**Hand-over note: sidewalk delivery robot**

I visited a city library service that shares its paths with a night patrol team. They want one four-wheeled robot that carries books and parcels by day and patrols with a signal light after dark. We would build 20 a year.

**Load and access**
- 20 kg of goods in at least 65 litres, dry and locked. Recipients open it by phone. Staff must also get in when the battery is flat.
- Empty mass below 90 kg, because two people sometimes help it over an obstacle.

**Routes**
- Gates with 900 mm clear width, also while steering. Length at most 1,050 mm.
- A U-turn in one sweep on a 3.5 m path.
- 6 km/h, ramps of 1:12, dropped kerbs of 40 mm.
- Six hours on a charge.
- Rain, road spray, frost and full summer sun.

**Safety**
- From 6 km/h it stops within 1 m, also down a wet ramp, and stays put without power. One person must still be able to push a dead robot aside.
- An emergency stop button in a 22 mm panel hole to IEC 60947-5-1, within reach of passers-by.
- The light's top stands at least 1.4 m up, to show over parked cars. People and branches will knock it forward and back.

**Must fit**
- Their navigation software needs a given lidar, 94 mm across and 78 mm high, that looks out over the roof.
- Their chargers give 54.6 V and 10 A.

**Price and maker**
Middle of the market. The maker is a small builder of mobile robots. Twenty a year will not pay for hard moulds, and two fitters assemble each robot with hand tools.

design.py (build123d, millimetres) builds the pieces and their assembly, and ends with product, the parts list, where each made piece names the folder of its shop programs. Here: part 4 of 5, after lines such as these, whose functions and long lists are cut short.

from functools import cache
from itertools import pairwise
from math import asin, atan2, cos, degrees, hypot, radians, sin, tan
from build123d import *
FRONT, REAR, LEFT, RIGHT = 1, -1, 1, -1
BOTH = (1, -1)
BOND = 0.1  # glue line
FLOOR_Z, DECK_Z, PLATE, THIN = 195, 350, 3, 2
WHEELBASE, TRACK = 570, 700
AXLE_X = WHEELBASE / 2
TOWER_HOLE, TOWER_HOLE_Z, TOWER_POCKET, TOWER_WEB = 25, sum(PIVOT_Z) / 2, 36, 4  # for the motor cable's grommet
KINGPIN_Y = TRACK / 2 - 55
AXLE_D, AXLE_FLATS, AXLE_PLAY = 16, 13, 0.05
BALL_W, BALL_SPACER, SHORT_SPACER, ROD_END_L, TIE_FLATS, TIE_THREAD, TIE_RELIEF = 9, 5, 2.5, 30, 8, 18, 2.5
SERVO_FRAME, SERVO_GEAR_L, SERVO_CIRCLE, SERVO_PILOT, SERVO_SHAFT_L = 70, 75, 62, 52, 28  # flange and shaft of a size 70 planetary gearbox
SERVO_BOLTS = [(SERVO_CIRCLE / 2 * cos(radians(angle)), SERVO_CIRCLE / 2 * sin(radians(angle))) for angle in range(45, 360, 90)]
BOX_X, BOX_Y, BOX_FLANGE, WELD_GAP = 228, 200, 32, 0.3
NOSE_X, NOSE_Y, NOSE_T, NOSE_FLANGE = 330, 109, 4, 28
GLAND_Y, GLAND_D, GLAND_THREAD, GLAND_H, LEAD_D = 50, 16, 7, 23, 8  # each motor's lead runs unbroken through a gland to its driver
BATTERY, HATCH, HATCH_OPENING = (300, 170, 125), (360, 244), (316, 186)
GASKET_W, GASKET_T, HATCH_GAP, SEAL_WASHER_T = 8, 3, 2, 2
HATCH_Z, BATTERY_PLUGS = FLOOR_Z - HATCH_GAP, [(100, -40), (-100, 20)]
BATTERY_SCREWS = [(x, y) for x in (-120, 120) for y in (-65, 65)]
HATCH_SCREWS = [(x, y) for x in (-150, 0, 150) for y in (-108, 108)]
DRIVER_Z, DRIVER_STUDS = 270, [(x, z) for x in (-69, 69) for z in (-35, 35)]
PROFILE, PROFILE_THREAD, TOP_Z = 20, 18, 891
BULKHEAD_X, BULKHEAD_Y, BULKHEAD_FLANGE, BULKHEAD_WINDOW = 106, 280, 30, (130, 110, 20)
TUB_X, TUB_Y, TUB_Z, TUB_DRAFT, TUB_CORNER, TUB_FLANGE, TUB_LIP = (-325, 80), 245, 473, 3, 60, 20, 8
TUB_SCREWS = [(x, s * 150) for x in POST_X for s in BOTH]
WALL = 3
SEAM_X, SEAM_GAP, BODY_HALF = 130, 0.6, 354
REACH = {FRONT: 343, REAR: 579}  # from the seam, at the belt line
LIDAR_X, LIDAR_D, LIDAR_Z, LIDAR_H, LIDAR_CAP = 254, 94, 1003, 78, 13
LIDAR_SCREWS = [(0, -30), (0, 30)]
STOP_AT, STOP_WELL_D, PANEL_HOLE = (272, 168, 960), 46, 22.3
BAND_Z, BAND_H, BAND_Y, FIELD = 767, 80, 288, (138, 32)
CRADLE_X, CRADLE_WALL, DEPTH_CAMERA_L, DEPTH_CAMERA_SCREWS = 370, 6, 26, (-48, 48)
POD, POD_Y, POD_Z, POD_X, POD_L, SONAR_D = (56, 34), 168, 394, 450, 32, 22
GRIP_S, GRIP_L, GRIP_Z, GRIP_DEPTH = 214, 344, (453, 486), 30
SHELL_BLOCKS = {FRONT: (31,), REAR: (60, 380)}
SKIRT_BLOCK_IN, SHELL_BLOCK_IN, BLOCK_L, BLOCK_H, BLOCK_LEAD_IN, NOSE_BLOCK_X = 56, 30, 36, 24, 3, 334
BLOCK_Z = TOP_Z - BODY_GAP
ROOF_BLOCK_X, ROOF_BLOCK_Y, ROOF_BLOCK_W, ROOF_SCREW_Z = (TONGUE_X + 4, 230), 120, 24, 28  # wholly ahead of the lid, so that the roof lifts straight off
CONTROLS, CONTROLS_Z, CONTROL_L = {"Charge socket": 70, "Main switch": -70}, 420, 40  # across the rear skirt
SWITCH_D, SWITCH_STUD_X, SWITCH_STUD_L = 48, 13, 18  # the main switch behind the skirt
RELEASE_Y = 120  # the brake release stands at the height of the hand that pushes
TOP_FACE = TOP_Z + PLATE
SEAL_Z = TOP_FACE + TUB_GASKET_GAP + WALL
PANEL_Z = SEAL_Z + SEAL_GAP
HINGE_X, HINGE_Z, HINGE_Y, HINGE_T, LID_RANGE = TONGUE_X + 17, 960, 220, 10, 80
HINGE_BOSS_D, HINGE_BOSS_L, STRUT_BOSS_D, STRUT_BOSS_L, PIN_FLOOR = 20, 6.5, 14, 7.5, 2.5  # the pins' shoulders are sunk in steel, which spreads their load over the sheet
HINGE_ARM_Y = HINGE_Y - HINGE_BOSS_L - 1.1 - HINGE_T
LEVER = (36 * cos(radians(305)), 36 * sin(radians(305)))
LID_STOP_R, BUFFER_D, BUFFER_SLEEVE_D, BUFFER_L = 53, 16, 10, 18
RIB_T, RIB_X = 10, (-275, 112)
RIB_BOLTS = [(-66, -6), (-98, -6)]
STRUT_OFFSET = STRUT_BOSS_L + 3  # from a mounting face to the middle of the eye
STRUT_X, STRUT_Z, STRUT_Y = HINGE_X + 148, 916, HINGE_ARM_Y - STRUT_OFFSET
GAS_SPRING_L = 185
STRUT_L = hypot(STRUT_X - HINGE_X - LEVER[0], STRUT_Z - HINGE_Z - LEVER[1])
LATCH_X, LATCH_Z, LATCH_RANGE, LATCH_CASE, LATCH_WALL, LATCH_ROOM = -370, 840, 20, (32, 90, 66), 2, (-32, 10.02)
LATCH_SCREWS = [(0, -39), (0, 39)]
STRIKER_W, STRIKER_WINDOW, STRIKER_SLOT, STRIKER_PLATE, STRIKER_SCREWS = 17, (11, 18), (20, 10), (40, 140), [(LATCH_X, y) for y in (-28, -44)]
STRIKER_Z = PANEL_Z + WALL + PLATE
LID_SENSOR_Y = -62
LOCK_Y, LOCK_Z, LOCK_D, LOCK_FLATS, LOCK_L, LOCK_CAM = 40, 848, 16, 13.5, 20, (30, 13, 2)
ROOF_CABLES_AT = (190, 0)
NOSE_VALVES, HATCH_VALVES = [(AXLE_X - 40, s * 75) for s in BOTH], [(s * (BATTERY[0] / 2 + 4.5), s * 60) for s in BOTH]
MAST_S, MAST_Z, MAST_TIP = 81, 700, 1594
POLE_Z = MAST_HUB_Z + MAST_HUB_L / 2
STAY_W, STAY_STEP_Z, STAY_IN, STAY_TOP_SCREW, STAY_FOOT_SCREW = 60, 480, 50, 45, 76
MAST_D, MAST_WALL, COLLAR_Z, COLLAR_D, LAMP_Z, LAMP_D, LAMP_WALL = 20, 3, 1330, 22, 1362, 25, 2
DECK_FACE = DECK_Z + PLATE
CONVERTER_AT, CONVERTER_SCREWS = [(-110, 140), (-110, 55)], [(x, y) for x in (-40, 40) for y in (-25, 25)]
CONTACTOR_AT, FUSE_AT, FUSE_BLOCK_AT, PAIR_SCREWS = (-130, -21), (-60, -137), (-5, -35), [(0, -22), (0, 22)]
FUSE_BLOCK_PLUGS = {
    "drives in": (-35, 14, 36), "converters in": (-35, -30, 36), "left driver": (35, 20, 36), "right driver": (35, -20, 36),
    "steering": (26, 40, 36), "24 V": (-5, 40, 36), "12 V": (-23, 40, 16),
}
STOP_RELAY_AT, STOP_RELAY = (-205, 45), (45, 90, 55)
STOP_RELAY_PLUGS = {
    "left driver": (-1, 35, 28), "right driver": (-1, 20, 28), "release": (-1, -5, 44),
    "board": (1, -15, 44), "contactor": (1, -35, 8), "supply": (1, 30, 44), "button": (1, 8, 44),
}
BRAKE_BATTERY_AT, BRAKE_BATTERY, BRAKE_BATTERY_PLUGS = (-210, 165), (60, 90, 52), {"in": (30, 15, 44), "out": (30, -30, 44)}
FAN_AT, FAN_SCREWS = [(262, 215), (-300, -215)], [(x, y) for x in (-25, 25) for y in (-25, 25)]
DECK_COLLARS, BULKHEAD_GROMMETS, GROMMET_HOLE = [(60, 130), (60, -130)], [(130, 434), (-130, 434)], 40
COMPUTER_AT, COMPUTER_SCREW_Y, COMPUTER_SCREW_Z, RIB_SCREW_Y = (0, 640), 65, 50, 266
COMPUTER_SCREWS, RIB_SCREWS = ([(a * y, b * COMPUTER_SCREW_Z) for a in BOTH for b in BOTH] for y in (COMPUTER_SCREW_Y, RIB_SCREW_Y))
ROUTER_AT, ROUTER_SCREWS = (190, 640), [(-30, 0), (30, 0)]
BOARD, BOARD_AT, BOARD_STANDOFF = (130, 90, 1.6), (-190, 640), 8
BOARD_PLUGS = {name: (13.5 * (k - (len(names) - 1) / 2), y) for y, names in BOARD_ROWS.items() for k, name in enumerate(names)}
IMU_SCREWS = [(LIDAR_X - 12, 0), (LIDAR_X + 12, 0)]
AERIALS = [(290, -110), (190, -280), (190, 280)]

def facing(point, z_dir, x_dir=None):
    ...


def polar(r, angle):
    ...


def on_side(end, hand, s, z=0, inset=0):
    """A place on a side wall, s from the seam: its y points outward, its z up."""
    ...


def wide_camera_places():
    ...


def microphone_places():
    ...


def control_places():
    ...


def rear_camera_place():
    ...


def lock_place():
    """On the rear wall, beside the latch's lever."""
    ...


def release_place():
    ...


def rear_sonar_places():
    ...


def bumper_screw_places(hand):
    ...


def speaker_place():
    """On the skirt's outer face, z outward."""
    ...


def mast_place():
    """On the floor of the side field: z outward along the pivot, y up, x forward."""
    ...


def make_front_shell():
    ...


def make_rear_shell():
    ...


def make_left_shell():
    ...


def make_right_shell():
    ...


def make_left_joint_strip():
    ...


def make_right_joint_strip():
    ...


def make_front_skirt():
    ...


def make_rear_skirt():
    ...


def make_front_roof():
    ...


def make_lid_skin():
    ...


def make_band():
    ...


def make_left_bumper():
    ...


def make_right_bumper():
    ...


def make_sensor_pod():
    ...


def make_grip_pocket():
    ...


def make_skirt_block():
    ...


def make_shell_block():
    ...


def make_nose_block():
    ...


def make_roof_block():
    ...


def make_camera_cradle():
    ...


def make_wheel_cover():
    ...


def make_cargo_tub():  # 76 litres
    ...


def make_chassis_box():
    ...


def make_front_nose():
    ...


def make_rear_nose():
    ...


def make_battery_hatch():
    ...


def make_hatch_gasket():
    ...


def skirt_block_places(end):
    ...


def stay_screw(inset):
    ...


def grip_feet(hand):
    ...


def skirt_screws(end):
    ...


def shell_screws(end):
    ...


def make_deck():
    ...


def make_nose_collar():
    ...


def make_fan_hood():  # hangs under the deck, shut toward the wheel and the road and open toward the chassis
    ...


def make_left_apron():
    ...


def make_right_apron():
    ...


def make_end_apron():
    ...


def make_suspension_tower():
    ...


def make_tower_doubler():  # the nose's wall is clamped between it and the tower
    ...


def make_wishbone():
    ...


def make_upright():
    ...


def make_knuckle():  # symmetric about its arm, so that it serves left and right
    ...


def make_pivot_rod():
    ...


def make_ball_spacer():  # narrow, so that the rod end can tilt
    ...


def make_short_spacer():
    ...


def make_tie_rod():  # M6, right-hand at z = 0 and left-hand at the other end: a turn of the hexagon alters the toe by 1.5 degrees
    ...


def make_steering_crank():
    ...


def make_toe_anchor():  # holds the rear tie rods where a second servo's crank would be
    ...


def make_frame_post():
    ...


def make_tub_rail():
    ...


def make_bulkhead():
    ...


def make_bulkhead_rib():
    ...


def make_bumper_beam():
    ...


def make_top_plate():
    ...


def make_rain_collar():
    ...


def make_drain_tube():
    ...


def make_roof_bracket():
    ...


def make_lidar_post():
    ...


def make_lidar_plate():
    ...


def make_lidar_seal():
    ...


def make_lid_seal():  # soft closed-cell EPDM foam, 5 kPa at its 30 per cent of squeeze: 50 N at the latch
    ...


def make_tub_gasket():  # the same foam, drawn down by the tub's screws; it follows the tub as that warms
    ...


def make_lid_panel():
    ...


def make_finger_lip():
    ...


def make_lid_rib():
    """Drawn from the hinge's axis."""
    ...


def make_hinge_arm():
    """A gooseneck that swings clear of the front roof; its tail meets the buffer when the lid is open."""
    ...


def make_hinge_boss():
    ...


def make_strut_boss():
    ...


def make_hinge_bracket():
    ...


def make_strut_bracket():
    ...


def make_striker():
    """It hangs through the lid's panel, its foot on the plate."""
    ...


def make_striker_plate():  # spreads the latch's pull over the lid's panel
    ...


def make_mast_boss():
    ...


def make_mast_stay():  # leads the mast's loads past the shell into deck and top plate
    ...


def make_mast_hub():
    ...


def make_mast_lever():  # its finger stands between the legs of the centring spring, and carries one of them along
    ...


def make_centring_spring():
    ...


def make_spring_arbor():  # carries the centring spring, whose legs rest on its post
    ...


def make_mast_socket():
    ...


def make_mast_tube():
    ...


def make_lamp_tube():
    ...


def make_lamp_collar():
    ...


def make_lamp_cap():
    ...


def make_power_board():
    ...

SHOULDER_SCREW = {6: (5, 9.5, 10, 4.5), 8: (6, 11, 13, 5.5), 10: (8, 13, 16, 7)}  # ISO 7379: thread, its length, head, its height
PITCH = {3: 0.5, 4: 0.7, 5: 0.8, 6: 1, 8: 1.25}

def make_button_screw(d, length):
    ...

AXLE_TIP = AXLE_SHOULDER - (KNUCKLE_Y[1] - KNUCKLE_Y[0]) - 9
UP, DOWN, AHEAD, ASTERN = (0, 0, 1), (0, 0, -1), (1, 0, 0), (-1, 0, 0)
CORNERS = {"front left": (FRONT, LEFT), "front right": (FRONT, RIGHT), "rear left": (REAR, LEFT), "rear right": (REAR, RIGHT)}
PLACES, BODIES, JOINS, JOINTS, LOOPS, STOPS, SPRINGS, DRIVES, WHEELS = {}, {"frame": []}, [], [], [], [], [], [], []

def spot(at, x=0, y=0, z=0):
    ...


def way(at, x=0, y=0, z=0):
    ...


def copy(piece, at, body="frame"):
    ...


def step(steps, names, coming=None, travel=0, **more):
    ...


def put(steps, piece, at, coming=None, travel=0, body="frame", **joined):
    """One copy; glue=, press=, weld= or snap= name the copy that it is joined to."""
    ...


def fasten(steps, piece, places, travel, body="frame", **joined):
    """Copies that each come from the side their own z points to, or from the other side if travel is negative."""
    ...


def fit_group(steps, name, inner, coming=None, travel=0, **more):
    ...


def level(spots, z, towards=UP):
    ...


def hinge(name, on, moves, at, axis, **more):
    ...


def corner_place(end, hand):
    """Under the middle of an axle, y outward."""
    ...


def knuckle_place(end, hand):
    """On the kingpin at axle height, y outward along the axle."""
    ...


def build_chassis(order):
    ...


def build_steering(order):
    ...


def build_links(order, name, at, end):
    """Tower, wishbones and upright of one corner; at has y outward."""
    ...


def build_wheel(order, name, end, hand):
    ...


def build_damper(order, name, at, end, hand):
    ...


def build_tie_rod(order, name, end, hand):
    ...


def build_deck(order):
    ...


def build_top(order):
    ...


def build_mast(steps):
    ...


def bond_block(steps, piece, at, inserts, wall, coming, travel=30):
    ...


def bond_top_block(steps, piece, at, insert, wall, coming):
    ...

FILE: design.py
def build_half(order, end):
    """The front or rear half of the body, bonded together and fitted out before it slides over the frame."""
    steps, side, ahead, inward = [], "Front" if end == FRONT else "Rear", (end, 0, 0), (-end, 0, 0)
    shell, foot = put(steps, f"{side} shell", Pos()), facing((0, -SKIRT_BLOCK_IN, DECK_FACE), DOWN)
    walls = dict.fromkeys(BOTH, shell)
    if end == REAR:
        for hand, name in ((LEFT, "Left"), (RIGHT, "Right")):
            joint = put(steps, f"{name} joint strip", Pos(), inward, 30, glue=shell)
            walls[hand] = put(steps, f"{name} shell", Pos(), (0, hand, 0), 60, glue=joint)
    lower = put(steps, f"{side} skirt", Pos(), inward, 400 if end == FRONT else 600, glue=sorted({shell, *walls.values()}))
    for hand in BOTH:
        for at in [on_side(end, hand, s) for s in SHELL_BLOCKS[end]]:
            bond_top_block(steps, "Shell block", at, at * Pos(0, -SHELL_BLOCK_IN, BLOCK_Z), walls[hand], way(at, y=-1))
    for at in skirt_block_places(end):
        bond_block(steps, "Skirt block", at, [at * foot], lower, way(at, y=-1))
    if end == FRONT:
        bond_top_block(steps, "Nose block", Pos(), Pos(NOSE_BLOCK_X, 0, BLOCK_Z), shell, inward)
        put(steps, "Band", Pos(), ahead, 80, glue=shell)
        fasten(steps, "Wide camera", wide_camera_places(), 35, glue=shell)
        put(steps, "Camera cradle", Pos(), inward, 40, glue=shell)
        put(steps, "Depth camera", facing((CRADLE_X, 0, BAND_Z), AHEAD, (0, 1, 0)), ahead, 50)
        fasten(steps, "Screw M4x10", [facing((CRADLE_X - WALL, y, BAND_Z), ASTERN) for y in DEPTH_CAMERA_SCREWS], 15)
        for hand, piece in ((LEFT, "Left bumper"), (RIGHT, "Right bumper")):
            put(steps, piece, Pos(), ahead, 50)
            fasten(steps, "Tapping screw", bumper_screw_places(hand), 25)
            at = facing((POD_X, hand * POD_Y, POD_Z), AHEAD, (0, 1, 0))
            pod = put(steps, "Sensor pod", at, inward, 40, glue=lower)
            fasten(steps, "Sonar", [at * Pos(0, 0, -1.5)], 40, glue=pod)
        fasten(steps, "Speaker", [speaker_place() * facing((0, 0, -WALL - BOND), DOWN)], 25, glue=lower)
        fasten(steps, "Microphone", [at * facing((0, 0, -WALL - BOND), DOWN) for at in microphone_places()], 25, glue=shell)
        build_mast(steps)
    else:
        fasten(steps, "Wide camera", [rear_camera_place()], 35, glue=shell)
        fasten(steps, "Sonar", rear_sonar_places(), 35, glue=lower)
        at = lock_place()
        step(steps, [copy("Lock barrel", at), copy("Lock plug", at, "key")], way(at, z=1), 30)
        fasten(steps, "Lock barrel nut", [at * facing((0, 0, -WALL), DOWN)], 20)
        fasten(steps, "Lock cam", [at], -20, "key")
        hinge("key", "frame", "key", spot(at), way(at, z=1), range=[0, 90], after={"latch": LATCH_RANGE})
        for hand in BOTH:
            at = on_side(REAR, hand, GRIP_S)
            bond_block(steps, "Grip pocket", at, [leg * foot for leg in grip_feet(hand)], lower, way(at, y=-1), 40)
            put(steps, "Seam seal", Pos(SEAM_X, hand * BODY_HALF) * Rot(0, 0, 90 - 90 * hand), (0, -hand, 0), 30, glue=[walls[hand], lower])
        for piece, at in {**control_places(), "Brake release": release_place()}.items():
            from_behind = piece == "Main switch"
            fasten(steps, piece, [at], -30 if from_behind else 50)
            fasten(steps, "Panel nut", [at if from_behind else at * facing((0, 0, -WALL - 0.04), DOWN)], 45)
    fit_group(order, f"{side.lower()} body", steps, ahead, REACH[end] + 40)
    if end == REAR:
        put(order, "Left apron", Pos(), DOWN, 10)
        put(order, "Right apron", Pos(), DOWN, 10)
    else:
        step(order, [copy("Stay shim", Pos(*stay_screw(STAY_TOP_SCREW), BLOCK_Z))], path=[[0, 30, 0], [0, 0, -95], [0, 105, 0], [-250, 0, 0], [0, 0, 200]])  # through a window of the bulkhead
    seats = level(skirt_screws(end), DECK_Z - THIN * (end == REAR), DOWN) + level(shell_screws(end), TOP_FACE)
    fasten(order, "Sealing washer", seats, 10)
    fasten(order, "Screw M5x16", [at * Pos(0, 0, SEAL_WASHER_T) for at in seats], 20)


def build_lid(order):
    put(order, "Tub gasket", Pos(0, 0, TOP_FACE), UP, 20, glue="Top plate-1")
    cargo = put(order, "Cargo tub", Pos(), UP, 440)
    fasten(order, "Sealing washer", level(TUB_SCREWS, TUB_Z + WALL), 10)
    fasten(order, "Screw M5x10", level(TUB_SCREWS, TUB_Z + WALL + SEAL_WASHER_T), 20)
    put(order, "Lid seal", Pos(0, 0, SEAL_Z), UP, 20, glue=cargo)
    catch, steps, ribs = [], [], []
    striker = put(catch, "Striker", Pos(LATCH_X, 0, 0), body="lid")
    fasten(catch, "Clinch nut M4", level(STRIKER_SCREWS, STRIKER_Z + PLATE), 8, "lid", press=striker)
    panel = put(steps, "Lid panel", Pos(0, 0, PANEL_Z), body="lid")
    put(steps, "Striker plate", Pos(LATCH_X, 0, PANEL_Z + WALL), UP, 20, "lid", glue=panel)
    fit_group(steps, "striker", catch, UP, 60)
    fasten(steps, "Screw M4x12", level(STRIKER_SCREWS, PANEL_Z, DOWN), 15, "lid")
    put(steps, "Lid magnet", facing((LATCH_X, LID_SENSOR_Y, PANEL_Z), DOWN), DOWN, 15, "lid", glue=panel)
    at_hinge = lambda y, towards, x=0, z=0: facing((HINGE_X + x, y, HINGE_Z + z), (0, towards, 0))
    plate_at = lambda y, t, hand: Pos(HINGE_X, hand * (y + t / 2) + t / 2, HINGE_Z) * Rot(90, 0, 0)
    for hand in BOTH:
        face = HINGE_ARM_Y + HINGE_T
        ribs.append(put(steps, "Lid rib", plate_at(face, RIB_T, hand), UP, 20, "lid", glue=panel))
        arm = put(steps, "Hinge arm", plate_at(HINGE_ARM_Y, HINGE_T, hand), (0, -hand, 0), 20, "lid")
        fasten(steps, "Pivot bush", [at_hinge(hand * face, hand)], 12, "lid", press=arm)
        fasten(steps, "Screw M5x30", [at_hinge(hand * (face + RIB_T), hand, x, z) for x, z in RIB_BOLTS], 40, "lid")
        fasten(steps, "Lock nut M5", [at_hinge(hand * HINGE_ARM_Y, -hand, x, z) for x, z in RIB_BOLTS], 20, "lid")
    fit_group(order, "lid frame", steps, UP, 100, aside={"Latch hook-1": [0, -7, 0]})
    for hand, side in ((LEFT, "left"), (RIGHT, "right")):
        tube_body, rod_body, y = f"{side} gas spring", f"{side} gas spring rod", hand * STRUT_Y
        put(order, "Hinge boss", at_hinge(hand * HINGE_Y, -hand), UP, 30)
        fasten(order, "Hinge screw", [at_hinge(hand * (HINGE_Y - PIN_FLOOR), -hand)], 30)
        fasten(order, "Nut M6", [at_hinge(hand * (HINGE_Y + PLATE), hand)], 15)
        _, buffer = step(order, [copy(piece, at_hinge(hand * HINGE_Y, -hand, z=-LID_STOP_R)) for piece in ("Buffer sleeve", "Lid buffer")], (0, -hand, 0), 30)
        fasten(order, "Screw M5x30", [at_hinge(hand * (HINGE_Y - BUFFER_L), -hand, z=-LID_STOP_R)], 45)
        fasten(order, "Lock nut M5", [at_hinge(hand * (HINGE_Y + PLATE), hand, z=-LID_STOP_R)], 15)
        foot, tip = Vector(STRUT_X, y, STRUT_Z), Vector(HINGE_X + LEVER[0], y, HINGE_Z + LEVER[1])
        at = facing(foot, (0, 1, 0), tip - foot)
        pins = {"lid": at_hinge(hand * HINGE_ARM_Y, -hand, *LEVER), "frame": facing(foot - (0, hand * STRUT_OFFSET, 0), (0, hand, 0))}
        for body, pin in pins.items():
            fasten(order, "Strut boss", [pin], 10, body)
        step(order, [copy("Gas spring tube", at, tube_body), copy("Gas spring rod", at * Pos(STRUT_L - GAS_SPRING_L, 0), rod_body)], UP, 100)
        for body, pin in pins.items():
            fasten(order, "Strut screw", [pin * Pos(0, 0, PIN_FLOOR)], 30, body)
        fasten(order, "Thin nut M5", [pins["frame"] * facing((0, 0, -PLATE), DOWN)], 15)
        hinge(tube_body, "frame", tube_body, foot, (0, 1, 0))
        JOINTS.append({"name": f"{tube_body} stroke", "type": "slide", "on": tube_body, "moves": rod_body, "at": list(tip), "axis": way(at, x=1)})
        LOOPS.append({"between": [rod_body, "lid"], "at": list(tip), "axis": [0, 1, 0]})
    hinge("lid", "frame", "lid", (HINGE_X, 0, HINGE_Z), (0, 1, 0), range=[0, LID_RANGE], after={"latch": LATCH_RANGE}, holds_by=["Gas spring tube-1", "Gas spring rod-1"])
    STOPS.extend([{"joint": "lid", "at": LID_RANGE, "between": [arm, buffer]}, {"joint": "lid", "at": 0, "between": [panel, "Lid seal-1"]}])
    steps = []
    cover = put(steps, "Front roof", Pos())
    screws = [facing((ROOF_BLOCK_X[0], hand * ROOF_BLOCK_Y, TOP_FACE + ROOF_SCREW_Z), ASTERN) for hand in BOTH]
    for hand, at in zip(BOTH, screws):
        bond_block(steps, "Roof block", Pos(0, hand * ROOF_BLOCK_Y, TOP_FACE), [at], cover, DOWN)
    step(steps, [copy("Stop button body", Pos(STOP_AT)), copy("Stop button gasket", Pos(STOP_AT)), copy("Stop button head", Pos(STOP_AT), "stop button")], UP, 70)
    fasten(steps, "Panel nut", [Pos(STOP_AT) * facing((0, 0, -WALL), DOWN)], 20)
    put(steps, "Stop button contacts", Pos(STOP_AT) * Rot(0, 0, 90), DOWN, 20)
    JOINTS.append({"name": "stop button", "type": "slide", "on": "frame", "moves": "stop button", "at": list(STOP_AT), "axis": list(DOWN), "range": [0, 5]})
    fit_group(order, "front roof", steps, UP, 200)
    fasten(order, "Screw M5x12", [at * Pos(0, 0, PLATE) for at in screws], 20)
    skin = put(order, "Lid skin", Pos(), UP, 100, "lid", glue=[panel, *ribs])  # in the shop it is bonded on first: the roof goes on with the lid shut, its screws with the lid open
    put(order, "Finger lip", Pos(), ASTERN, 20, "lid", glue=skin)


def build_battery(order):
    steps = []
    hatch = put(steps, "Battery hatch", Pos(0, 0, HATCH_Z))
    put(steps, "Hatch gasket", Pos(0, 0, HATCH_Z), UP, 10, glue=hatch)
    fasten(steps, "Hatch spacer", level(HATCH_SCREWS, HATCH_Z), 10, glue=hatch)
    fasten(steps, "Drain valve", level(HATCH_VALVES, HATCH_Z), 15, snap=hatch)
    put(steps, "Battery", Pos(0, 0, HATCH_Z), UP, 20)
    fasten(steps, "Sealing washer", level(BATTERY_SCREWS, HATCH_Z - PLATE, DOWN), 10)
    fasten(steps, "Screw M5x12", level(BATTERY_SCREWS, HATCH_Z - PLATE - SEAL_WASHER_T, DOWN), 20)
    fit_group(order, "battery", steps, DOWN, 140)
    fasten(order, "Screw M5x12", level(HATCH_SCREWS, HATCH_Z - PLATE, DOWN), 20)


def build_robot():
    order = []
    build_chassis(order)
    build_steering(order)
    for name, (end, hand) in CORNERS.items():
        at = corner_place(end, hand)
        build_links(order, name, at, end)
        build_wheel(order, name, end, hand)
        build_damper(order, name, at, end, hand)
        build_tie_rod(order, name, end, hand)
    build_deck(order)
    build_top(order)
    for end in (REAR, FRONT):
        build_half(order, end)
    build_lid(order)
    build_battery(order)
    return order


def show(*moves):
    pose, steps = dict.fromkeys(["steering", *(f"{corner} suspension" for corner in CORNERS)], 0), []
    for move, seconds in moves:
        pose.update(move)
        steps.append({"move": dict(pose), "seconds": seconds})
    return steps


def copies(piece, shape):
    return [at * shape for at in PLACES[piece]]


# ---------------------------------------------------------------- cables

CABLES, BEND_R = [], 3.3  # bend radius in diameters
ORANGE, SIGNAL, DATA = "orange rubber", "black rubber", "grey rubber"
PLUG_Z = DECK_FACE + 16  # on the units that stand on the deck
BOARD_X, COMPUTER_X, ROUTER_X = (BULKHEAD_X + THIN + x for x in (BOARD_STANDOFF + BOARD[2], 28, 14))


def lead(d, finish, *corners, before=(), after=()):
    """A cable on the frame along straight runs with round corners; before and after: its points on moving bodies."""
    points = [Vector(p) for p in corners]
    ways = [(b - a).normalized() for a, b in pairwise(points)]
    row = [(points[0], ways[0])]
    for p, (u, v) in zip(points[1:], pairwise(ways)):
        back = BEND_R * d * tan(radians(u.get_angle(v) / 2))
        row += [(p - u * back, u), (p + v * back, v)] * (back > 0.01)
    row.append((points[-1], ways[-1]))
    CABLES.append({"d": d, "finish": finish, "through": [*before, *(["frame", spot(Pos(p)), spot(Pos(u))] for p, u in row), *after]})


def in_grommet(centre, seat, seats=7):
    return tuple(c + r for c, r in zip(centre, polar(10.5, 360 * seat / seats)))


def out_of(place, depth, run):
    """The inner end of a sensor's barrel, and a point further in."""
    return spot(place, z=-depth), spot(place, z=-depth - run)


def from_board(plug, x):
    y, z = (a + b for a, b in zip(BOARD_AT, BOARD_PLUGS[plug]))
    return (BOARD_X + 0.5, y, z), (x, y, z)


def from_computer(y, side, run):
    z = COMPUTER_AT[1] + side * 71
    return (COMPUTER_X, y, z), (COMPUTER_X, y, z + side * run)


def from_router(y, side, run):
    z = ROUTER_AT[1] + side * 46
    return (ROUTER_X, ROUTER_AT[0] + y, z), (ROUTER_X, ROUTER_AT[0] + y, z + side * run)


def on_fuse_block(plug):
    x, y, z = FUSE_BLOCK_PLUGS[plug]
    out = Vector(x / 35, 0) if abs(x) == 35 else Vector(0, 1)
    return tuple(Vector(*FUSE_BLOCK_AT, DECK_FACE) + (x, y, z) + out * 6)


def from_stop_relay(plug, x):
    end, y, z = STOP_RELAY_PLUGS[plug]
    start = Vector(*STOP_RELAY_AT, DECK_FACE) + (end * (STOP_RELAY[0] / 2 + 6), y, z)
    return tuple(start), (x, start.Y, start.Z)


def from_control(piece, run, side=0):
    return out_of(control_places()[piece] * Pos(side, 0), CONTROL_L + SWITCH_STUD_L * (piece == "Main switch"), run)


def drive_cables():
    plug_y, (motor_z, bus_z, supply_z) = BOX_Y - PLATE - 17, (DRIVER_Z + z for z in (-18, 0, 18))
    stud_z, servo_z = DECK_FACE + 62, FLOOR_Z + NOSE_T + SERVO_GEAR_L + 12
    for name, (end, hand) in CORNERS.items():
        x, y, pin, low = end * AXLE_X, hand * GLAND_Y, knuckle_place(end, hand), FLOOR_Z - GLAND_H - 27
        axle = [[f"{name} knuckle", spot(pin, y=TRACK / 2 - KINGPIN_Y + s), way(pin, y=-1)] for s in (-2, AXLE_TIP)]
        corners = [(NOSE_Y + TOWER_WEB, TOWER_HOLE_Z), (NOSE_Y - 8, TOWER_HOLE_Z), (NOSE_Y - 23, low), (GLAND_Y, low), (GLAND_Y, motor_z)]
        inside = [(end * 185, y, motor_z), (end * 185, hand * plug_y, motor_z), (end * 73, hand * plug_y, motor_z)]
        lead(LEAD_D, SIGNAL, *[(x, hand * b, c) for b, c in corners], *inside, before=axle)  # free from the axle to the grommet, through which it slides
    (fuse_x, fuse_y), (relay_x, relay_y) = FUSE_AT, CONTACTOR_AT
    (pack_x, pack_y), (port_x, port_y), pack_z = *BATTERY_PLUGS, HATCH_Z + BATTERY[2] + 5
    lead(9, ORANGE, (pack_x + 6, pack_y, pack_z), (185, pack_y, pack_z), (185, fuse_y, 288), (62, fuse_y, 288), (62, fuse_y, PLUG_Z), (fuse_x + 41, fuse_y, PLUG_Z))  # slack enough to let the pack down
    lead(6, ORANGE, *from_control("Charge socket", 80), (-305, port_y, 305), (-195, port_y, 305), (-165, port_y, pack_z), (port_x - 6, port_y, pack_z))
    lead(9, ORANGE, *from_control("Main switch", 12, SWITCH_STUD_X), (-190, fuse_y, PLUG_Z), (fuse_x - 41, fuse_y, PLUG_Z))
    lead(9, ORANGE, *from_control("Main switch", 12, -SWITCH_STUD_X), (-250, relay_y, stud_z), (relay_x - 20, relay_y, stud_z))
    x, y, z = on_fuse_block("drives in")
    lead(9, ORANGE, (relay_x + 20, relay_y, stud_z), (relay_x + 35, relay_y, stud_z), (x - 16, y, z), (x, y, z))
    x, y, z = on_fuse_block("converters in")
    lead(9, ORANGE, (relay_x - 14, relay_y - 6, stud_z), (relay_x - 14, y, stud_z), (relay_x + 35, y, stud_z), (x - 16, y, z), (x, y, z))
    for hand, plug in ((LEFT, "left driver"), (RIGHT, "right driver")):
        x, y, z = on_fuse_block(plug)
        lead(7, ORANGE, (x, y, z), (x + 30, y, z), (53, hand * 123, z), (53, hand * 123, 308), (125, hand * 123, 308), (125, hand * plug_y, supply_z), (67, hand * plug_y, supply_z))
    x, y, z = on_fuse_block("steering")
    lead(5, ORANGE, (x, y, z), (x, y + 15, z), (40, 100, z), (56, 139, z), (56, 139, 328), (205, 139, 328), (205, 12, servo_z), (AXLE_X - 34.5, 12, servo_z))
    for plug, (unit_x, unit_y) in zip(("24 V", "12 V"), CONVERTER_AT):
        x, y, z = on_fuse_block(plug)
        lead(5, ORANGE, (x, y, z), (x, unit_y - 20, z), (unit_x + 64, unit_y - 20, PLUG_Z), (unit_x + 56, unit_y - 20, PLUG_Z))
    y, z = in_grommet(BULKHEAD_GROMMETS[0], 2, 3)
    lead(4.5, DATA, *from_computer(40, -1, 70), (150, y, 480), (150, y, z), (68, y, z), (68, 134, 370), (68, 134, bus_z), (105, 134, bus_z), (105, plug_y, bus_z), (67, plug_y, bus_z))
    lead(4.5, DATA, (-67, plug_y, bus_z), (-172, plug_y, bus_z), (-172, -plug_y, bus_z), (-67, -plug_y, bus_z))
    lead(4.5, DATA, (67, -plug_y, bus_z), (212, -plug_y, bus_z), (212, -12, servo_z), (AXLE_X - 34.5, -12, servo_z))


def stop_cables():
    plug_y, z = BOX_Y - PLATE - 17, DRIVER_Z + 18
    for hand, side, x, turn in ((LEFT, "left", -AXLE_X, -160), (RIGHT, "right", -264, -205)):
        start = from_stop_relay(f"{side} driver", x)
        lead(5, SIGNAL, *start, (x, start[1][1], z), (turn, start[1][1], z), (turn, hand * plug_y, z), (-67, hand * plug_y, z))
    start, (end, inner) = from_stop_relay("release", -290), out_of(release_place(), CONTROL_L, 20)
    lead(5, SIGNAL, *start, (-325, start[1][1], 470), (inner[0], RELEASE_Y, 640), inner, end)
    (x, y), start = CONTACTOR_AT, from_stop_relay("contactor", -166)
    lead(3, SIGNAL, *start, (-166, y, start[1][2]), (x - 25, y, start[1][2]))
    inlet, outlet = (Vector(*BRAKE_BATTERY_AT, DECK_FACE) + plug + (6, 0) for plug in BRAKE_BATTERY_PLUGS.values())
    (x, y), start = CONVERTER_AT[0], from_stop_relay("supply", -155)
    lead(4, SIGNAL, (x + 56, y + 20, PLUG_Z), (x + 72, y + 20, PLUG_Z), (x + 72, y + 20, inlet.Z), inlet + (30, 0), inlet)
    lead(4, SIGNAL, *start, (-155, outlet.Y, outlet.Z), outlet)
    (x, y, z), (way_y, way_z), start = Vector(STOP_AT) + (-13, 5, -39), BULKHEAD_GROMMETS[0], from_stop_relay("button", -135)
    over_roof = [(x, y, z), (x - 40, y, z), (x - 40, 90, z), (ROOF_CABLES_AT[0], 40, 935), (*ROOF_CABLES_AT, 935), (*ROOF_CABLES_AT, 800)]
    lead(4, SIGNAL, *over_roof, (205, way_y, 690), (205, way_y, way_z), (-135, way_y, way_z), *start[::-1])

def rear_cables():
    def aft(d, plug, seat, *rest):
        y, z = in_grommet(BULKHEAD_GROMMETS[1], seat)
        x = 138 + 6 * seat
        start = from_board(plug, x)
        lead(d, SIGNAL, *start, (x, start[1][1], 565), (x, y, 490), (x, y, z), *[(a, y if b is None else b, z if c is None else c) for a, b, c in rest])

    (left_x, left_y), (right_x, right_y), (fan_x, fan_y) = *CONVERTER_AT, FAN_AT[1]
    aft(5, "supply", 0, (15, None, None), (15, right_y, None), (15, right_y, PLUG_Z), (right_x + 56, right_y, PLUG_Z))
    aft(4, "stop relay", 6, (-70, None, None), (-70, STOP_RELAY_AT[1] - 15, None), *from_stop_relay("board", -160)[::-1])
    aft(3, "rear fan", 4, (-225, None, None), (-225, fan_y - 22, PLUG_Z), (fan_x + 30, fan_y - 22, PLUG_Z))
    for plug, seat, place, x in (("rear right sonar", 3, rear_sonar_places()[1], -300), ("rear left sonar", 5, rear_sonar_places()[0], -295)):
        aft(3.5, plug, seat, (x, None, None), *out_of(place, 24, 40)[::-1])
    aft(4, "latch", 1, (LATCH_X + 20, None, None), (LATCH_X + 6, -38, 560), (LATCH_X + 6, -38, TOP_Z - LATCH_CASE[2] - 6))
    aft(3, "lid sensor", 2, (-362, None, None), (-362, -100, 600), (LATCH_X, -100, TOP_Z - 4), (LATCH_X, LID_SENSOR_Y - 6, TOP_Z - 4))
    y, z = in_grommet(BULKHEAD_GROMMETS[0], 0, 3)
    lead(5, SIGNAL, *from_computer(60, -1, 45), (COMPUTER_X, y, 500), (COMPUTER_X, y, z), (0, y, z), (0, left_y, PLUG_Z), (left_x + 56, left_y, PLUG_Z))
    y, z = in_grommet(BULKHEAD_GROMMETS[0], 1, 3)
    end, inner = out_of(rear_camera_place(), 24, 30)
    lead(4, DATA, *from_computer(20, -1, 85), (COMPUTER_X, y, 480), (COMPUTER_X, y, z), (inner[0], y, z), (inner[0], 0, 620), inner, end)


def front_cables():
    for hand, plug, x in ((RIGHT, "front right sonar", 215), (LEFT, "front left sonar", 235)):
        start = from_board(plug, x)
        lead(3.5, SIGNAL, *start, (x, start[1][1], 520), (x + 110, hand * (POD_Y + 12), 440), (380, hand * POD_Y, POD_Z), (POD_X - 25.5, hand * POD_Y, POD_Z))
    (x, y), start = FAN_AT[0], from_board("front fan", 195)
    lead(3, SIGNAL, *start, (195, start[1][1], 400), (195, y + 22, PLUG_Z), (x - 30, y + 22, PLUG_Z))
    start = from_board("router", 186)
    lead(4, SIGNAL, *start, (186, start[1][1], 545), (186, ROUTER_AT[0] + 25, 545), *from_router(25, -1, 49)[::-1])
    start = from_board("computer", 150)
    lead(4, DATA, *start, (150, -100, 660), (150, -100, 540), *from_computer(-60, -1, 29)[::-1])
    lead(5, DATA, *from_computer(0, -1, 32), (178, 0, 537), (178, ROUTER_AT[0] - 25, 537), *from_router(-25, -1, 57)[::-1])
    behind = speaker_place() * Pos(0, 0, -WALL - BOND)
    lead(3, SIGNAL, *from_computer(-20, -1, 45), (200, -80, 470), spot(behind, -50, 0, -29), *out_of(behind, 18, 11)[::-1])
    for hand, place in zip(BOTH, microphone_places()):
        lead(3, SIGNAL, *from_computer(40 * hand, 1, 45), *out_of(place, WALL + BOND + 8, 30)[::-1])
    for hand, place in zip(BOTH, wide_camera_places()):
        lead(4, DATA, *from_computer(60 * hand, 1, 30), *out_of(place, 24, 45)[::-1])
    lead(5, DATA, *from_computer(0, 1, BAND_Z - COMPUTER_AT[1] - 71), (CRADLE_X - 6, 0, BAND_Z))
    at, z = mast_place(), POLE_Z
    mast = [["mast", spot(at, 0, y, s), way(at, 0, y > 0, y == 0)] for y, s in ((0, -20), (0, z - 8), (8, z), (LAMP_Z - MAST_Z - 15, z))]
    lead(2.5, SIGNAL, *from_board("lamp", 160), spot(at, 0, -65, -115), spot(at, 0, -65, -85), spot(at, z=-85), spot(at, z=-65), after=mast)  # with a drip loop


def roof_cables():
    def seat(k, z):
        return (*in_grommet(ROOF_CABLES_AT, k), z)

    stop_x, stop_y, stop_z = STOP_AT
    lead(5, DATA, (LIDAR_X, 3, LIDAR_Z - 4), (LIDAR_X, 3, 965), seat(3, 965), seat(3, 840), *from_computer(20, 1, 85)[::-1])
    start = from_board("lidar", 175)
    lead(4, SIGNAL, (LIDAR_X, -3, LIDAR_Z - 4), (LIDAR_X, -3, 955), seat(4, 955), seat(4, 845), (175, start[1][1], 800), *start[::-1])
    lead(3.5, DATA, (LIDAR_X - 24, 0, TOP_FACE + 13), seat(0, TOP_FACE + 13), seat(0, 830), *from_computer(-20, 1, 80)[::-1])
    start, z = from_board("stop button", 165), stop_z - 39
    lead(4, SIGNAL, (stop_x - 13, stop_y - 5, z), (stop_x - 34, stop_y - 5, z), (stop_x - 34, 70, z), seat(1, z), seat(1, 815), (165, start[1][1], 790), *start[::-1])
    z = TOP_FACE + 6
    (x, y), *pair = AERIALS
    lead(3, SIGNAL, (x - 24, y, z), (x - 42, y, z), (x - 42, -62, z), (205, -50, z + 8), seat(6, z + 8), seat(6, 860), *from_router(-25, 1, 110)[::-1])
    for (x, y), k, plug_y in zip(pair, (5, 2), (0, 25)):
        hand = y / abs(y)
        lead(3, SIGNAL, (x + 24, y, z), (x + 52, y, z), (x + 52, hand * 85, z), (190, hand * 60, z + 12), seat(k, z + 12), seat(k, 896 - 16 * k), *from_router(plug_y, 1, 125)[::-1])


def harness():
    for cables in (drive_cables, stop_cables, rear_cables, front_cables, roof_cables):
        cables()
    return CABLES


# ---------------------------------------------------------------- parts list

SHEET, ALLOY = "aluminium 5052-H32", "aluminium 6061-T6"
WHITE, BLACK, NYLON = "#f4f4f4 paint", "#2b2b2d paint", "grey plastic"
ANODISED, BRIGHT, STAINLESS = "#1f1f21 anodised", "aluminium", "stainless steel"
HUB_MOTOR = (
    "hub motor wheel 10 inch, 48 V 350 W, 15 N m, 35 N m peak, 200 rpm, Hall sensors and 4096 pulse encoder, 15 N m spring-applied brake 24 V with built-in coil economiser, IP67; "
    "three 4.5 holes through its rim on a 164 circle for a cover; drag-chain lead 8 x 900 for bends of radius 50, with a bend sleeve and loose crimp contacts"
)
DAMPER = "coil-over damper, 175 between eyes, stroke 27, spring 5.5 x 36, free length 89, 41 N/mm"
GAS_SPRING = "gas spring with eyes 6/15, stroke 60, length 185, 250 N, oil-damped to 30 mm/s over its whole way out in any position"  # 13.5 N m on the shut lid against its weight's 9, so that it rises slowly from any angle and never falls
ROD_END, LEFT_ROD_END = (f"female rod end M6, {hand}-hand, bore 6, 6.8 kN" for hand in ("right", "left"))
STEERING_SERVO = "servo gear motor 48 V 110 W with driver, 16 N m, 40 N m peak, on a size 70 planetary gearbox 50:1 rated 60 N m, 108 N m peak; keyed shaft 16 x 28, absolute encoder and shaft seal, IP65"
LATCH = "electric slam latch 12 V 0.6 A with one-way gear motor, state switch and override lever, holds 2 kN, releases under 200 N, hook spring 0.6 x 6, free length 26, IP65"
CAM_LOCK = "weatherproof key lock, disc tumblers, barrel M16 x 1 with flats 13.5, quarter turn, straight lever 30"
BUFFER = "rubber buffer bush 16 x 17, bonded on a steel sleeve 5.3 x 10 x 18"
STOP_BUTTON = "emergency stop button 22 mm, 40 mm head, twist release, 3 NC in two covered blocks, IP67, with panel gasket and lug against turning"
LIDAR = "lidar, 16 lines, 12 V 8 W, Ethernet, IP67"


def made(piece, material, finish):
    return {"folder": piece.lower().replace(" ", "_"), "material": material, "finish": finish}


def bought(name, material, finish, grams, **more):
    return {"bought": name, "material": material, "finish": finish, "grams": grams, **more}


def thread(male, d, start, end, pitch=None, x=0, y=0, **more):
    return {"male": male, "d": d, "pitch": pitch or PITCH[d], "from": [x, y, start], "to": [x, y, end], **more}


def tapped(spots, d):
    return [thread(False, d, 0, 2.5 * d, x=x, y=y) for x, y in spots]


def socket_screw(name):  # black zinc flake to ISO 10683, against rain and road spray
    return {"bought": name, "material": "bolt steel 23MnB4", "finish": "#2b2b2d zinc flake"}


def shoulder_screw(d, length, grams):
    m, b = SHOULDER_SCREW[d][:2]
    return bought(f"shoulder screw {d} x {length}, M{m}, ISO 7379, class 12.9, zinc flake, with locking patch", "alloy steel 42CrMo4", "zinc steel", grams, threads=[thread(True, m, -2.6, -b)])


MADE = {  # material and finish
    "Front shell": ("ABS", WHITE),
    "Rear shell": ("ABS", WHITE),
    "Left shell": ("ABS", WHITE),
    "Right shell": ("ABS", WHITE),
    "Front skirt": ("ABS", BLACK),
    "Rear skirt": ("ABS", BLACK),
    "Front roof": ("ABS", BLACK),
    "Lid skin": ("ABS", BLACK),
    "Band": ("PC", "#3c3c3f plastic"),
    "Cargo tub": ("ABS", "light grey plastic"),
    "Left bumper": ("PA12", BLACK),
    "Right bumper": ("PA12", BLACK),
    "Sensor pod": ("PA12", BLACK),
    "Grip pocket": ("PA12", "#141415 paint"),
    "Wheel cover": ("PA12", WHITE),
    "Left joint strip": ("PA12", NYLON),
    "Right joint strip": ("PA12", NYLON),
    "Skirt block": ("PA12", NYLON),
    "Shell block": ("PA12", NYLON),
    "Nose block": ("PA12", NYLON),
    "Roof block": ("PA12", NYLON),
    "Camera cradle": ("PA12", NYLON),
    "Chassis box": (SHEET, BLACK),
    "Front nose": (SHEET, BLACK),
    "Rear nose": (SHEET, BLACK),
    "Battery hatch": (SHEET, BLACK),
    "Hatch gasket": ("foam", "black foam"),
    "Deck": (SHEET, BLACK),
    "Left apron": (SHEET, BLACK),
    "Right apron": (SHEET, BLACK),
    "End apron": (SHEET, BLACK),
    "Suspension tower": (ALLOY, ANODISED),
    "Wishbone": (ALLOY, ANODISED),
    "Upright": (ALLOY, ANODISED),
    "Knuckle": (ALLOY, ANODISED),
    "Pivot rod": ("stainless steel 303", STAINLESS),
    "Tower doubler": (SHEET, BRIGHT),
    "Ball spacer": ("stainless steel 303", STAINLESS),
    "Short spacer": ("stainless steel 303", STAINLESS),
    "Tie rod": ("stainless steel 303", BLACK),
    "Steering crank": ("steel C45", "zinc steel"),
    "Toe anchor": (ALLOY, ANODISED),
    "Frame post": ("aluminium 6063-T6", BRIGHT),
    "Tub rail": ("aluminium 6063-T6", BRIGHT),
    "Bulkhead": (SHEET, BRIGHT),
    "Bulkhead rib": ("aluminium 6063-T6", BRIGHT),
    "Bumper beam": (SHEET, BRIGHT),
    "Top plate": (SHEET, BLACK),
    "Rain collar": ("PA12", NYLON),
    "Drain tube": ("aluminium 6063-T6", BRIGHT),
    "Roof bracket": (SHEET, BRIGHT),
    "Lidar post": (ALLOY, BRIGHT),
    "Lidar plate": (ALLOY, BRIGHT),
    "Lidar seal": ("foam", "black foam"),
    "Lid seal": ("foam", "black foam"),
    "Tub gasket": ("foam", "black foam"),
    "Lid panel": ("ABS", "black plastic"),
    "Lid rib": ("ABS", "black plastic"),
    "Finger lip": ("PA12", BLACK),
    "Hinge arm": (ALLOY, BRIGHT),
    "Hinge bracket": (SHEET, BRIGHT),
    "Strut bracket": (SHEET, BRIGHT),
    "Hinge boss": ("steel C45", "zinc steel"),
    "Strut boss": ("steel C45", "zinc steel"),
    "Striker": ("stainless steel 304", STAINLESS),
    "Striker plate": (SHEET, BRIGHT),
    "Mast boss": (ALLOY, WHITE),
    "Mast stay": (SHEET, BRIGHT),
    "Mast hub": (ALLOY, WHITE),
    "Mast socket": (ALLOY, WHITE),
    "Mast tube": ("PC", "#1f1f21 plastic"),  # UV-stabilised; it bends aside, and gives at under half the moment that harms stay or hub
    "Lamp collar": (ALLOY, BRIGHT),
    "Lamp tube": ("PC", "clear"),  # frosted
    "Lamp cap": ("PC", "clear"),
    "Power board": ("FR4", "green"),
    "Nose collar": ("PA12", NYLON),
    "Fan hood": ("PA12", "black plastic"),
    "Mast lever": ("stainless steel 304", STAINLESS),
    "Centring spring": ("spring steel", "zinc steel"),
    "Spring arbor": ("PA12", NYLON),
}

BOUGHT = {
    "Screw M3x8": socket_screw("ISO7380 M3x8"),
    "Screw M4x10": socket_screw("ISO7380 M4x10"),
    "Screw M4x12": socket_screw("ISO7380 M4x12"),
    "Screw M4x40": socket_screw("ISO7380 M4x40"),
    "Screw M4x50": socket_screw("ISO4762 M4x50"),
    "Screw M5x10": socket_screw("ISO7380 M5x10"),
    "Screw M5x12": socket_screw("ISO7380 M5x12"),
    "Screw M5x16": socket_screw("ISO7380 M5x16"),
    "Screw M5x30": socket_screw("ISO7380 M5x30"),
    "Screw M6x16": socket_screw("ISO7380 M6x16"),
    "Screw M6x25": socket_screw("ISO7380 M6x25"),
    "Screw M6x30": socket_screw("ISO7380 M6x30"),
    "Screw M6x35": socket_screw("ISO7380 M6x35"),
    "Clamp screw": socket_screw("ISO4762 M6x25"),
    "Screw M8x40": socket_screw("ISO7380 M8x40"),
    "Screw M8x45": socket_screw("ISO4762 M8x45"),
    "Sunk screw M4x16": socket_screw("ISO10642 M4x16"),
    "Sunk screw M5x16": socket_screw("ISO10642 M5x16"),
    "Set screw M3x3": socket_screw("ISO4026 M3x3"),
    "Tapping screw": {"bought": "TAPPING 4.2x16"},
    "Thin nut M5": {"bought": "ISO4035 M5"},
    "Nut M6": {"bought": "ISO4032 M6"},
    "Lock nut M4": {"bought": "ISO10511 M4"},
    "Jam nut M6": {"bought": "ISO4035 M6"},
    "Nut M16": {"bought": "ISO4035 M16x1.5"},
    "Lock nut M5": {"bought": "ISO7040 M5"},
    "Lock nut M6": {"bought": "ISO7040 M6"},
    "Lock nut M8": {"bought": "ISO7040 M8"},
    "Washer M8": {"bought": "ISO7089 M8"},
    "Clinch nut M4": {"bought": "CLINCH M4", "material": "stainless steel 17-4PH, hardened", "finish": STAINLESS},  # the grade for stainless sheet
    "Clinch nut M5": {"bought": "CLINCH M5"},
    "Stud M4x12": {"bought": "STUD M4x12"},
    "Stud M4x20": {"bought": "STUD M4x20"},
    "Board standoff": {"bought": "STANDOFF M3x10"},
    "Insert M4": {"bought": "INSERT M4x6"},
    "Insert M5": {"bought": "INSERT M5x10"},
    "Lid magnet": {"bought": "MAGNET 10x5"},
    "Mast O-ring": {"bought": "ORING 13x1.5"},
    "Pivot screw": shoulder_screw(8, 16, 13),
    "Hinge screw": shoulder_screw(8, 16, 13),
    "Kingpin screw": shoulder_screw(10, 20, 26),
    "Strut screw": shoulder_screw(6, 12, 6),
    "Pivot bush": bought("flanged plain bush 8 x 10 x 7.5, flange 15, plastic", "filled pa6 with solid lubricant", "dark grey plastic", 0.5),
    "Kingpin bush": bought("flanged plain bush 10 x 12 x 15, flange 18, plastic", "filled pa6 with solid lubricant", "dark grey plastic", 1),
    "Mast bush": bought("flanged plain bush 16 x 18 x 17, flange 24, plastic", "filled pa6 with solid lubricant", "dark grey plastic", 1.7),
    "Friction washer": bought("thrust washer 18 x 32 x 1.5, steel-backed PTFE", "steel", "zinc steel", 6),
    "Disc spring": bought("disc spring DIN 2093 C, 31.5 x 16.3 x 0.8, 690 N", "spring steel 51CrV4", "blackened steel", 3.6, flexible=True),
    "Drain valve": bought("push-in duckbill drain valve, hole 6, 3 mm panel", "silicone", "black rubber", 0.3),
    "Nose drain valve": bought("push-in duckbill drain valve, hole 6, 4 mm panel", "silicone", "black rubber", 0.3),
    "Cable gland": bought("nylon gland for an 8 mm lead, M16 x 1.5 thread 7 long, IP68", "pa6", "black plastic", 6.4, threads=[thread(True, GLAND_D, 0, -GLAND_THREAD, 1.5)]),
    "Thin grommet": bought("push-in rubber grommet with a short lip, hole 40, bore 32, 2 mm panel", "rubber", "black rubber", 7),
    "Tower grommet": bought("push-in rubber grommet with a short lip, hole 25, bore 17, 4 mm panel", "rubber", "black rubber", 4),
    "Sealing washer": bought("sealing washer 5.3 x 16 x 2, stainless with bonded EPDM", "stainless steel 304", STAINLESS, 1.6),
    "Hatch spacer": bought("spacer ring 5.3 x 10 x 2, stainless", "stainless steel 304", STAINLESS, 0.9),
    "Lid buffer": bought(BUFFER, "rubber EPDM", "black rubber", 2.4),
    "Buffer sleeve": bought(BUFFER, "zinc steel", "zinc steel", 8),
    "Rim seal": bought("self-adhesive EPDM foam sealing strip 9 x 5, closed-cell, 2.7 m", "foam", "black foam", 16),
    "Deck seal": bought("self-adhesive EPDM foam sealing strip 14 x 5, closed-cell, 2.7 m", "foam", "black foam", 25),
    "Seam seal": bought("self-adhesive EPDM strip 24 x 2, 550 long", "rubber EPDM", "grey rubber", 30),
    "Body pad": bought("self-adhesive firm EPDM foam washer 6 x 16 x 4", "foam", "black foam", 0.3),
    "Stay shim": bought("laminated shim washer 5.3 x 16, peeled to the gap", "aluminium", BRIGHT, 1.5),
    "Mast stop pin": bought("dowel pin ISO 8734, 6 m6 x 20, hardened", "bearing steel 100Cr6", "steel", 4.4),
    "Slot nut": bought("T-slot nut for profile, slot 6, M5, steel", "zinc steel", "zinc steel", 2.5, threads=[thread(False, 5, 1.2, -3.6)]),
    "Panel nut": bought("panel nut M22 x 1.5", "pa6", "grey plastic", 4, threads=[thread(False, 22, 0, 6, 1.5)]),
    "Rod end": bought(ROD_END, "zinc steel", "zinc steel", 19.6, threads=[thread(False, 6, -ROD_END_L, 12 - ROD_END_L)]),
    "Rod end ball": bought(ROD_END, "bearing steel", "chrome", 5.4),
    "Left-hand rod end": bought(LEFT_ROD_END, "zinc steel", "zinc steel", 19.6, threads=[thread(False, 6, -ROD_END_L, 12 - ROD_END_L, left=True)]),
    "Left-hand rod end ball": bought(LEFT_ROD_END, "bearing steel", "chrome", 5.4),
    "Left-hand jam nut": bought("thin nut DIN 439, M6 left-hand", "zinc steel", "zinc steel", 1.4, threads=[thread(False, 6, 0, 3, left=True)]),
    "Tyre": bought(HUB_MOTOR, "rubber NR", "#1c1c1d rubber", 1100),
    "Motor rim": bought(HUB_MOTOR, "aluminium A380", BLACK, 520),
    "Motor cover": bought(HUB_MOTOR, "aluminium A380", BLACK, 250),
    "Motor axle": bought(HUB_MOTOR, "alloy steel 42CrMo4", "zinc steel", 150, threads=[thread(True, AXLE_D, AXLE_TIP, AXLE_TIP + 14, 1.5)]),
    "Motor sleeve": bought(HUB_MOTOR, "TPU", "black rubber", 1),
    "Motor stator": bought(HUB_MOTOR, "electrical steel M270-35A", "steel", 1000),
    "Motor windings": bought(HUB_MOTOR, "copper", "copper", 400),
    "Motor magnets": bought(HUB_MOTOR, "steel and NdFeB", "nickel", 520),
    "Motor bearing": bought(HUB_MOTOR, "bearing steel 100Cr6", "steel", 65),
    "Motor seal": bought(HUB_MOTOR, "rubber NBR", "black rubber", 6),
    "Motor encoder": bought(HUB_MOTOR, "FR4", "green plastic", 12),
    "Motor brake": bought(HUB_MOTOR, "steel", "zinc steel", 380),
    "Damper body": bought(DAMPER, "aluminium 6061-T6", "chrome", 110),
    "Damper rod": bought(DAMPER, "steel", ANODISED, 90),
    "Damper spring": bought(DAMPER, "spring steel", BLACK, 145),
    "Gas spring tube": bought(GAS_SPRING, "mild steel S235", "black paint", 52),
    "Gas spring rod": bought(GAS_SPRING, "steel C35", "chrome", 27),
    "Steering servo": bought(STEERING_SERVO, "aluminium", ANODISED, 2300, threads=tapped(SERVO_BOLTS, 5)),
    "Steering shaft": bought(STEERING_SERVO, "steel", "steel", 115),
    "Latch case": bought(LATCH, "pa6, glass-filled", "black plastic", 190, threads=[thread(False, 5, TOP_Z - LATCH_Z, TOP_Z - LATCH_Z - 10, x=x, y=y) for x, y in LATCH_SCREWS]),
    "Latch hook": bought(LATCH, "stainless steel 420", STAINLESS, 55),
    "Latch spring": bought(LATCH, "stainless spring steel 301", STAINLESS, 0.4),
    "Lock barrel": bought(CAM_LOCK, "zinc", "chrome", 14, threads=[thread(True, LOCK_D, 0, -LOCK_L, 1)]),
    "Lock plug": bought(CAM_LOCK, "zinc", "chrome", 13),
    "Lock cam": bought(CAM_LOCK, "zinc steel", "zinc steel", 8),
    "Lock barrel nut": bought(CAM_LOCK, "zinc steel", "zinc steel", 2.2, threads=[thread(False, LOCK_D, 0, 2.5, 1)]),
    "Battery": bought("lithium-ion battery pack 48 V 20 Ah, 60 A, 100 A for 10 s, in a sealed case with blind tapped bosses, with protection and management board, thermistor, and fuses of 100 A at its outlet and 10 A at its charge port", "aluminium", "#27406b paint", 7000, threads=tapped(BATTERY_SCREWS, 5)),
    "Motor driver": bought("two-channel hub motor servo driver 48 V, 2 x 15 A, 30 A peak, CAN, with soft start, safe torque off, brake chopper with its resistor, keyed motor plugs for crimp contacts, and feed-through terminals for the brakes", "aluminium", ANODISED, 480),
    "Contactor": bought("sealed DC contactor 48 V 100 A, coil 12 V 0.3 A, with boots over its studs", "pa6", "black plastic", 200, threads=tapped(PAIR_SCREWS, 4)),
    "Stop relay": bought("force-guided safety relay in an IP65 case, coil 12 V 0.1 A, 4 NO for 24 V DC 6 A and 1 NC, with a suppressor for the brake coils", "pa6", "yellow plastic", 180, threads=tapped(PAIR_SCREWS, 4)),
    "Brake battery": bought("DC buffer battery 24 V 1.5 Ah, LiFePO4, with 0.5 A charger, protection, thermistor and 5 A fuse, IP65", "ABS", "grey plastic", 420, threads=tapped(PAIR_SCREWS, 4)),
    "Fuse holder": bought("sealed bolt-down fuse holder with 80 A 58 V fuse, IP67", "pa6", "red plastic", 90, threads=tapped(PAIR_SCREWS, 4)),
    "Fuse block": bought("sealed blade fuse block, two feeds, 58 V fuses of 40, 40, 7.5, 5 and 5 A, IP67", "pa6", "black plastic", 150, threads=tapped(PAIR_SCREWS, 4)),
    "Converter 24 V": bought("DC-DC converter 48 V to 24 V 6 A, IP67", "aluminium", BRIGHT, 330, threads=tapped(CONVERTER_SCREWS, 4)),
    "Converter 12 V": bought("DC-DC converter 48 V to 12 V 8 A, IP67", "aluminium", BRIGHT, 330, threads=tapped(CONVERTER_SCREWS, 4)),
    "Computer": bought("fanless computer with graphics processor, 24 V 60 W, Ethernet, USB, CAN, RS-232 and audio", "aluminium", ANODISED, 1500, threads=tapped(COMPUTER_SCREWS, 4)),
    "Router": bought("cellular router with satellite receiver, 12 V 6 W", "aluminium", "grey paint", 280, threads=tapped(ROUTER_SCREWS, 4)),
    "Inertial unit": bought("inertial measuring unit, USB 5 V, IP67", "aluminium", "orange paint", 30, threads=tapped([(x - LIDAR_X, y) for x, y in IMU_SCREWS], 4)),
    "Aerial": bought("adhesive puck aerial, cellular and satellite", "ABS", "black plastic", 45),
    "Lid sensor": bought("Hall proximity sensor 5 V, potted", "pa6", "black plastic", 4),
    "Fan": bought("axial fan 60 x 60 x 25, 12 V 2 W, 38 m3/h, IP68, with filter and M4 inserts", "pbt, glass-filled", "black plastic", 70, threads=tapped(FAN_SCREWS, 4)),
    "Main switch": bought("battery main switch with key, 48 V 100 A, body 48 x 36 with two M8 studs, neck M22 with gasket, IP67", "pa6", "red plastic", 190, threads=[thread(True, 22, -0.5, 10, 1.5)]),
    "Brake release": bought("key switch, 22 mm panel hole, spring return, 1 NO + 1 NC, 24 V DC 3 A, IP67", "pa6", "black plastic", 45, threads=[thread(True, 22, -13, -0.5, 1.5)]),
    "Charge socket": bought("charge socket 54.6 V 10 A with cap, 22 mm panel hole, IP67", "pa6", "black plastic", 35, threads=[thread(True, 22, -13, -0.5, 1.5)]),
    "Stop button body": bought(STOP_BUTTON, "pa6", "black plastic", 14, threads=[thread(True, 22, -13, -0.5, 1.5)]),
    "Stop button gasket": bought(STOP_BUTTON, "rubber EPDM", "black rubber", 0.4),
    "Stop button head": bought(STOP_BUTTON, "pa6", "#b3201f plastic", 14),
    "Stop button contacts": bought(STOP_BUTTON, "pa6", "grey plastic", 28),
    "Lidar": bought(LIDAR, "aluminium", "#14509b plastic", 700, threads=tapped(LIDAR_SCREWS, 5)),
    "Lidar cap": bought(LIDAR, "aluminium", BRIGHT, 130),
    "Depth camera": bought("stereo depth camera 137 x 31 x 26, 127 x 80 degrees, 0.4 to 6 m, USB 5 V 4 W, IP65, with its rear gasket", "aluminium", "#414144 plastic", 140, threads=tapped([(y, 0) for y in DEPTH_CAMERA_SCREWS], 4)),
    "Wide camera": bought("wide-angle camera, 16 mm barrel, USB 5 V 1 W, IP67", "aluminium", "#2a2a2e plastic", 18),
    "Sonar": bought("ultrasonic distance sensor, 22 mm barrel, 5 V, IP67", "pa6", "#2b2b2d plastic", 14),
    "Speaker": bought("loudspeaker 60 x 18, 4 ohm, 5 W, splash-proof", "steel", "blackened steel", 60),
    "Microphone": bought("electret microphone in a rubber boot, with a waterproof membrane", "aluminium", "black rubber", 3),
    "Light stick": bought("LED light stick 12 V 3 W, 10 x 235", "PC", "#d8d8d8 plastic", 20),
}

if __name__ == "__main__":
    order = build_robot()
    assembly = Compound(children=[
        *copies("Front shell", make_front_shell()),  # Front shell
        *copies("Rear shell", make_rear_shell()),  # Rear shell
        *copies("Left shell", make_left_shell()),  # Left shell
        *copies("Right shell", make_right_shell()),  # Right shell
        *copies("Front skirt", make_front_skirt()),  # Front skirt
        *copies("Rear skirt", make_rear_skirt()),  # Rear skirt
        *copies("Front roof", make_front_roof()),  # Front roof
        *copies("Lid skin", make_lid_skin()),  # Lid skin
        *copies("Band", make_band()),  # Band
        *copies("Cargo tub", make_cargo_tub()),  # Cargo tub
        *copies("Left bumper", make_left_bumper()),  # Left bumper
        *copies("Right bumper", make_right_bumper()),  # Right bumper
        *copies("Sensor pod", make_sensor_pod()),  # Sensor pod
        *copies("Grip pocket", make_grip_pocket()),  # Grip pocket
        *copies("Wheel cover", make_wheel_cover()),  # Wheel cover
        *copies("Left joint strip", make_left_joint_strip()),  # Left joint strip
        *copies("Right joint strip", make_right_joint_strip()),  # Right joint strip
        *copies("Skirt block", make_skirt_block()),  # Skirt block
        *copies("Shell block", make_shell_block()),  # Shell block
        *copies("Nose block", make_nose_block()),  # Nose block
        *copies("Roof block", make_roof_block()),  # Roof block
        *copies("Camera cradle", make_camera_cradle()),  # Camera cradle
        *copies("Chassis box", make_chassis_box()),  # Chassis box
        *copies("Front nose", make_front_nose()),  # Front nose
        *copies("Rear nose", make_rear_nose()),  # Rear nose
        *copies("Battery hatch", make_battery_hatch()),  # Battery hatch
        *copies("Hatch gasket", make_hatch_gasket()),  # Hatch gasket
        *copies("Deck", make_deck()),  # Deck
        *copies("Left apron", make_left_apron()),  # Left apron
        *copies("Right apron", make_right_apron()),  # Right apron
        *copies("End apron", make_end_apron()),  # End apron
        *copies("Suspension tower", make_suspension_tower()),  # Suspension tower
        *copies("Wishbone", make_wishbone()),  # Wishbone
        *copies("Upright", make_upright()),  # Upright
        *copies("Knuckle", make_knuckle()),  # Knuckle
        *copies("Pivot rod", make_pivot_rod()),  # Pivot rod
        *copies("Tower doubler", make_tower_doubler()),  # Tower doubler
        *copies("Ball spacer", make_ball_spacer()),  # Ball spacer
        *copies("Short spacer", make_short_spacer()),  # Short spacer
        *copies("Tie rod", make_tie_rod()),  # Tie rod
        *copies("Steering crank", make_steering_crank()),  # Steering crank
        *copies("Toe anchor", make_toe_anchor()),  # Toe anchor
        *copies("Frame post", make_frame_post()),  # Frame post
        *copies("Tub rail", make_tub_rail()),  # Tub rail
        *copies("Bulkhead", make_bulkhead()),  # Bulkhead
        *copies("Bulkhead rib", make_bulkhead_rib()),  # Bulkhead rib
        *copies("Bumper beam", make_bumper_beam()),  # Bumper beam
        *copies("Top plate", make_top_plate()),  # Top plate
        *copies("Rain collar", make_rain_collar()),  # Rain collar
        *copies("Drain tube", make_drain_tube()),  # Drain tube
        *copies("Roof bracket", make_roof_bracket()),  # Roof bracket
        *copies("Lidar post", make_lidar_post()),  # Lidar post
        *copies("Lidar plate", make_lidar_plate()),  # Lidar plate
        *copies("Lidar seal", make_lidar_seal()),  # Lidar seal
        *copies("Lid seal", make_lid_seal()),  # Lid seal
        *copies("Tub gasket", make_tub_gasket()),  # Tub gasket
        *copies("Lid panel", make_lid_panel()),  # Lid panel
        *copies("Lid rib", make_lid_rib()),  # Lid rib
        *copies("Finger lip", make_finger_lip()),  # Finger lip
        *copies("Hinge arm", make_hinge_arm()),  # Hinge arm
        *copies("Hinge bracket", make_hinge_bracket()),  # Hinge bracket
        *copies("Strut bracket", make_strut_bracket()),  # Strut bracket
        *copies("Hinge boss", make_hinge_boss()),  # Hinge boss
        *copies("Strut boss", make_strut_boss()),  # Strut boss
        *copies("Striker", make_striker()),  # Striker
        *copies("Striker plate", make_striker_plate()),  # Striker plate
        *copies("Mast boss", make_mast_boss()),  # Mast boss
        *copies("Mast stay", make_mast_stay()),  # Mast stay
        *copies("Mast hub", make_mast_hub()),  # Mast hub
        *copies("Mast socket", make_mast_socket()),  # Mast socket
        *copies("Mast tube", make_mast_tube()),  # Mast tube
        *copies("Lamp collar", make_lamp_collar()),  # Lamp collar
        *copies("Lamp tube", make_lamp_tube()),  # Lamp tube
        *copies("Lamp cap", make_lamp_cap()),  # Lamp cap
        *copies("Power board", make_power_board()),  # Power board
        *copies("Nose collar", make_nose_collar()),  # Nose collar
        *copies("Fan hood", make_fan_hood()),  # Fan hood
        *copies("Mast lever", make_mast_lever()),  # Mast lever
        *copies("Centring spring", make_centring_spring()),  # Centring spring
        *copies("Spring arbor", make_spring_arbor()),  # Spring arbor
        *copies("Screw M3x8", make_button_screw(3, 8)),  # Screw M3x8
        *copies("Screw M4x10", make_button_screw(4, 10)),  # Screw M4x10
        *copies("Screw M4x12", make_button_screw(4, 12)),  # Screw M4x12
